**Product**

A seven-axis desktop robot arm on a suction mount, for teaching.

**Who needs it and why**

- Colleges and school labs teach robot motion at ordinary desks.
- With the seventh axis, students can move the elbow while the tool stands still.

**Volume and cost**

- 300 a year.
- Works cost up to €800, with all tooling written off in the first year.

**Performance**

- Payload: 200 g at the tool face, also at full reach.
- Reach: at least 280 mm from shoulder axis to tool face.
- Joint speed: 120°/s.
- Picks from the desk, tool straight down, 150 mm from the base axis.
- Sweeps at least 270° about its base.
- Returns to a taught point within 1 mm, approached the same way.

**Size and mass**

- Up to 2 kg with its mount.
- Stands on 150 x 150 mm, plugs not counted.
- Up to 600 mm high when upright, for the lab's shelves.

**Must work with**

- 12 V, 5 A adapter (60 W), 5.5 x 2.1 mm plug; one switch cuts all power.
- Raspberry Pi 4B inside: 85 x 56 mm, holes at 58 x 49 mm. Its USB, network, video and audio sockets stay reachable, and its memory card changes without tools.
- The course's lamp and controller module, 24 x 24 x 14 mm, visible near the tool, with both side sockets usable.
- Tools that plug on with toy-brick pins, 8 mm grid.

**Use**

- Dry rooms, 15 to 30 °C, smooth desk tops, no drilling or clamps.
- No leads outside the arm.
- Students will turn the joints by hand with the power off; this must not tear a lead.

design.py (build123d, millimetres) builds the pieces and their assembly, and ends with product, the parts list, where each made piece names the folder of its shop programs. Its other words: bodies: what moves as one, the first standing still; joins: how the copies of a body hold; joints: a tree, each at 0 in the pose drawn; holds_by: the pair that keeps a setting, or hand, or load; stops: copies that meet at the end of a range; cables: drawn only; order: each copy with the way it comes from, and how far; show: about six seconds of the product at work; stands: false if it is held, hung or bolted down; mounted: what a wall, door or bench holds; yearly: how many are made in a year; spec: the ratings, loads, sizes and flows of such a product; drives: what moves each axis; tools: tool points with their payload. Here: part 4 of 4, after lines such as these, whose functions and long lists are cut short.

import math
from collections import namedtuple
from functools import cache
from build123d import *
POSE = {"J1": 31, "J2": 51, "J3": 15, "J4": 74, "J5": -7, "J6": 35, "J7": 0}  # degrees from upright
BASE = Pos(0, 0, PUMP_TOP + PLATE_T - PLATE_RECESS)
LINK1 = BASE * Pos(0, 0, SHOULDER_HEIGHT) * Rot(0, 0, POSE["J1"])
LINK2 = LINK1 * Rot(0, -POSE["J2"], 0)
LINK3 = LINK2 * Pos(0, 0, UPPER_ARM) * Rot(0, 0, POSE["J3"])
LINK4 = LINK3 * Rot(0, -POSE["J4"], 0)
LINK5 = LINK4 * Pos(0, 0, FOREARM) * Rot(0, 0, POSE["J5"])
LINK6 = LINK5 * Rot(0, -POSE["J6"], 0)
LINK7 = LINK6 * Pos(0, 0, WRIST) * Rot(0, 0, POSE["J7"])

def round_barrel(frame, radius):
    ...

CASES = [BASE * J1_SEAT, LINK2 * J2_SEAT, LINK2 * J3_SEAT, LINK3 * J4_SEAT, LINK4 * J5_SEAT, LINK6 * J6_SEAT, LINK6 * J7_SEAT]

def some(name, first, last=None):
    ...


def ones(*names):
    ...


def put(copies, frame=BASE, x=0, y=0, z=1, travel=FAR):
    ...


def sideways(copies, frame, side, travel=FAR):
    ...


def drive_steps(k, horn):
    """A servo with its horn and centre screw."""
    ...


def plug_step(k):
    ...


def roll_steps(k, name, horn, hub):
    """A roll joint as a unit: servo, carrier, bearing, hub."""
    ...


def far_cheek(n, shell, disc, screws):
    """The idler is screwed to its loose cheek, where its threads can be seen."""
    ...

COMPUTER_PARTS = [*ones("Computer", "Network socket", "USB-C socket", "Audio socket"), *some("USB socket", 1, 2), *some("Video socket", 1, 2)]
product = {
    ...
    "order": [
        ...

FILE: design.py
        {"group": "base", "steps": [
            {"put": ones("Lower base")}, put(some("Insert", 1, 4) + some("Insert", 13, 14)), put(ones("Fan frame", "Fan rotor")), put(some("Fan screw", 1, 2)),
            {"group": "power board", "steps": [{"put": ones("Power board")}, put(ones("Header socket", "Card socket"))]}, put(["@power board"]), put(some("Standoff", 1, 4)),
            {"group": "computer", "steps": [{"put": COMPUTER_PARTS}, put(ones("Heat sink"), z=-1)]}, put(["@computer"]), put(some("Computer screw", 1, 4)),
            {"group": "upper base", "steps": [
                {"put": ones("Upper base")}, put(some("Insert", 5, 8), z=-1),
                sideways(ones("Jack body", "Jack contacts"), BASE, 1), sideways(ones("Jack nut"), BASE, -1, 20), sideways(ones("Switch housing", "Switch rocker"), BASE, 1),
                {"group": "J1", "steps": [*roll_steps(0, "Base", "Horn-1", "Base hub-1"), put(some("Tail screw", 1, 2)), plug_step(0)]},
                put(["@J1"], z=-1), put(some("Carrier screw", 1, 4))]},
            put(["@upper base"]), put(some("Base screw", 1, 4), z=-1)]},
        put(["@base"]), put(some("Foot screw", 1, 4)),
        {"group": "yoke", "steps": [{"put": ones("Yoke near shell")}, sideways(some("Dowel", 1, 2), LINK1, 1, 10)]},
        put(["@yoke"]), put(some("Yoke screw", 1, 4), travel=120), put(ones("Trunk socket"), travel=8), put(ones("Yoke cover"), travel=120), put(some("Shell screw", 1, 2)),
        {"group": "upper arm", "steps": [
            *roll_steps(2, "Upper arm", "Horn-2", "Upper arm hub-1"), put(["Stop pin-1"], LINK2, travel=20), plug_step(2),
            {"group": "elbow near shell", "steps": [{"put": ones("Elbow near shell")}, put(some("Insert", 11, 12), LINK3, z=-1)]},
            put(["@elbow near shell"], LINK3), put(some("Elbow floor screw", 3, 4), LINK3, z=-1),
            {"group": "J4", "steps": drive_steps(3, "Horn-3")}, sideways(["@J4"], LINK3, 1), sideways(some("Servo screw", 5, 6), LINK3, -1), plug_step(3),
            {"group": "elbow far shell", "steps": [{"put": ones("Elbow far shell")}, put(some("Insert", 9, 10), LINK3, z=-1)]},
            sideways(["@elbow far shell"], LINK3, 1), sideways([*some("Servo screw", 7, 8), "Shell screw-5"], LINK3, 1), put(some("Elbow floor screw", 1, 2), LINK3, z=-1),
            sideways(ones("Shoulder near shell"), LINK2, -1), put(some("Ear screw", 1, 2), LINK2, z=-1),
            {"group": "J2", "steps": drive_steps(1, "Shoulder horn-1")}, sideways(["@J2"], LINK2, 1), sideways(some("Servo screw", 1, 2), LINK2, -1), plug_step(1),
            sideways(ones("Shoulder far shell"), LINK2, 1), sideways([*some("Servo screw", 3, 4), *some("Shell screw", 3, 4)], LINK2, 1), put(some("Ear screw", 3, 4), LINK2, z=-1)]},
        sideways(["@upper arm"], LINK1, 1), sideways(some("Shoulder cheek screw", 1, 4), LINK1, -1), sideways(ones("Trunk plug"), LINK1, 1, 10),
        far_cheek(1, "Yoke far shell", "Shoulder idler disc-1", some("Shoulder cheek screw", 5, 8)), sideways(["@far cheek 1"], LINK1, 1), sideways(some("Shell screw", 12, 15), LINK1, 1),
        {"group": "forearm", "steps": [
            {"put": ones("Forearm near shell")}, sideways(some("Dowel", 3, 4), LINK4, 1, 10),
            sideways(ones("Forearm board"), LINK4, 1), sideways(some("Shell screw", 6, 7), LINK4, 1), sideways(ones("Lamp module", "Lamp matrix"), LINK4, -1),
            {"group": "J5", "steps": roll_steps(4, "Forearm", "Horn-4", "Forearm hub-1")}, sideways(["@J5"], LINK4, 1),
            put(["Stop pin-2"], LINK4, travel=20), put(some("Collar screw", 1, 2), LINK4), plug_step(4)]},
        sideways(["@forearm"], LINK4, -1), sideways(some("Cheek screw", 1, 4), LINK4, -1),
        far_cheek(2, "Forearm far shell", "Idler disc-1", some("Cheek screw", 5, 8)), sideways(["@far cheek 2"], LINK4, 1), sideways(some("Shell screw", 8, 9), LINK4, 1),
        put(some("Collar screw", 3, 4), LINK4),
        {"group": "wrist yoke", "steps": [{"put": ones("Wrist yoke")}, sideways(some("Dowel", 5, 6), LINK5, 1, 10)]}, put(["@wrist yoke"], LINK5), put(some("Wrist yoke screw", 1, 4), LINK5),
        {"group": "wrist", "steps": [
            {"put": ones("Wrist near shell")}, {"group": "J6", "steps": drive_steps(5, "Horn-5")}, sideways(["@J6"], LINK6, 1), sideways(some("Servo screw", 9, 10), LINK6, -1)]},
        sideways(["@wrist"], LINK5, 1), sideways(some("Cheek screw", 9, 12), LINK5, -1), plug_step(5),
        {"group": "flange", "steps": [{"put": ones("Tool flange")}, put(ones("Tool hub"), LINK7, z=-1), put(some("Flange screw", 1, 4), LINK7, z=-1)]},
        {"group": "J7", "steps": roll_steps(6, "Tool", "Tool horn-1", "@flange")}, sideways(["@J7"], LINK6, 1), plug_step(6),
        sideways(ones("Wrist far shell"), LINK6, 1), sideways([*some("Servo screw", 11, 12), *some("Shell screw", 10, 11)], LINK6, 1),
        *[put([copy], seat, travel=20) for copy, seat in zip(some("Barrel screw", 1, 2), round_barrel(CASES[6], 0))],
        far_cheek(3, "Wrist yoke cheek", "Idler disc-2", some("Cheek screw", 13, 16)), sideways(["@far cheek 3"], LINK5, 1), sideways(some("Shell screw", 16, 17), LINK5, 1),
        sideways(ones("Memory card"), BASE, -1, 20),
    ],
    "show": [
        {"light": True, "seconds": 0.3},
        {"move": {"J1": 0, "J2": 25, "J3": -15, "J4": -15, "J5": 7, "J6": 10, "J7": 90}, "seconds": 1},
        {"move": {"J1": 30, "J2": -20, "J3": -15, "J4": 0, "J5": 7, "J6": 40, "J7": 90}, "seconds": 0.8},
        {"move": {"J1": 110, "J2": 20, "J3": -15, "J4": -10, "J5": 7, "J6": 10, "J7": -95}, "seconds": 1.6},
        {"move": {"J1": 40, "J2": -15, "J3": 55, "J4": 5, "J5": -60, "J6": 35, "J7": -30}, "seconds": 1},
        {"move": {"J1": -55, "J2": -30, "J3": -60, "J4": -35, "J5": 55, "J6": -60, "J7": 30}, "seconds": 1.1},
        {"move": {name: 0 for name in POSE}, "seconds": 0.8},
    ],
    "stands": False,
    "mounted": ones("Suction cup"),
    "spec": {"grams": 1450, "volts": 12, "watts": 60},
}
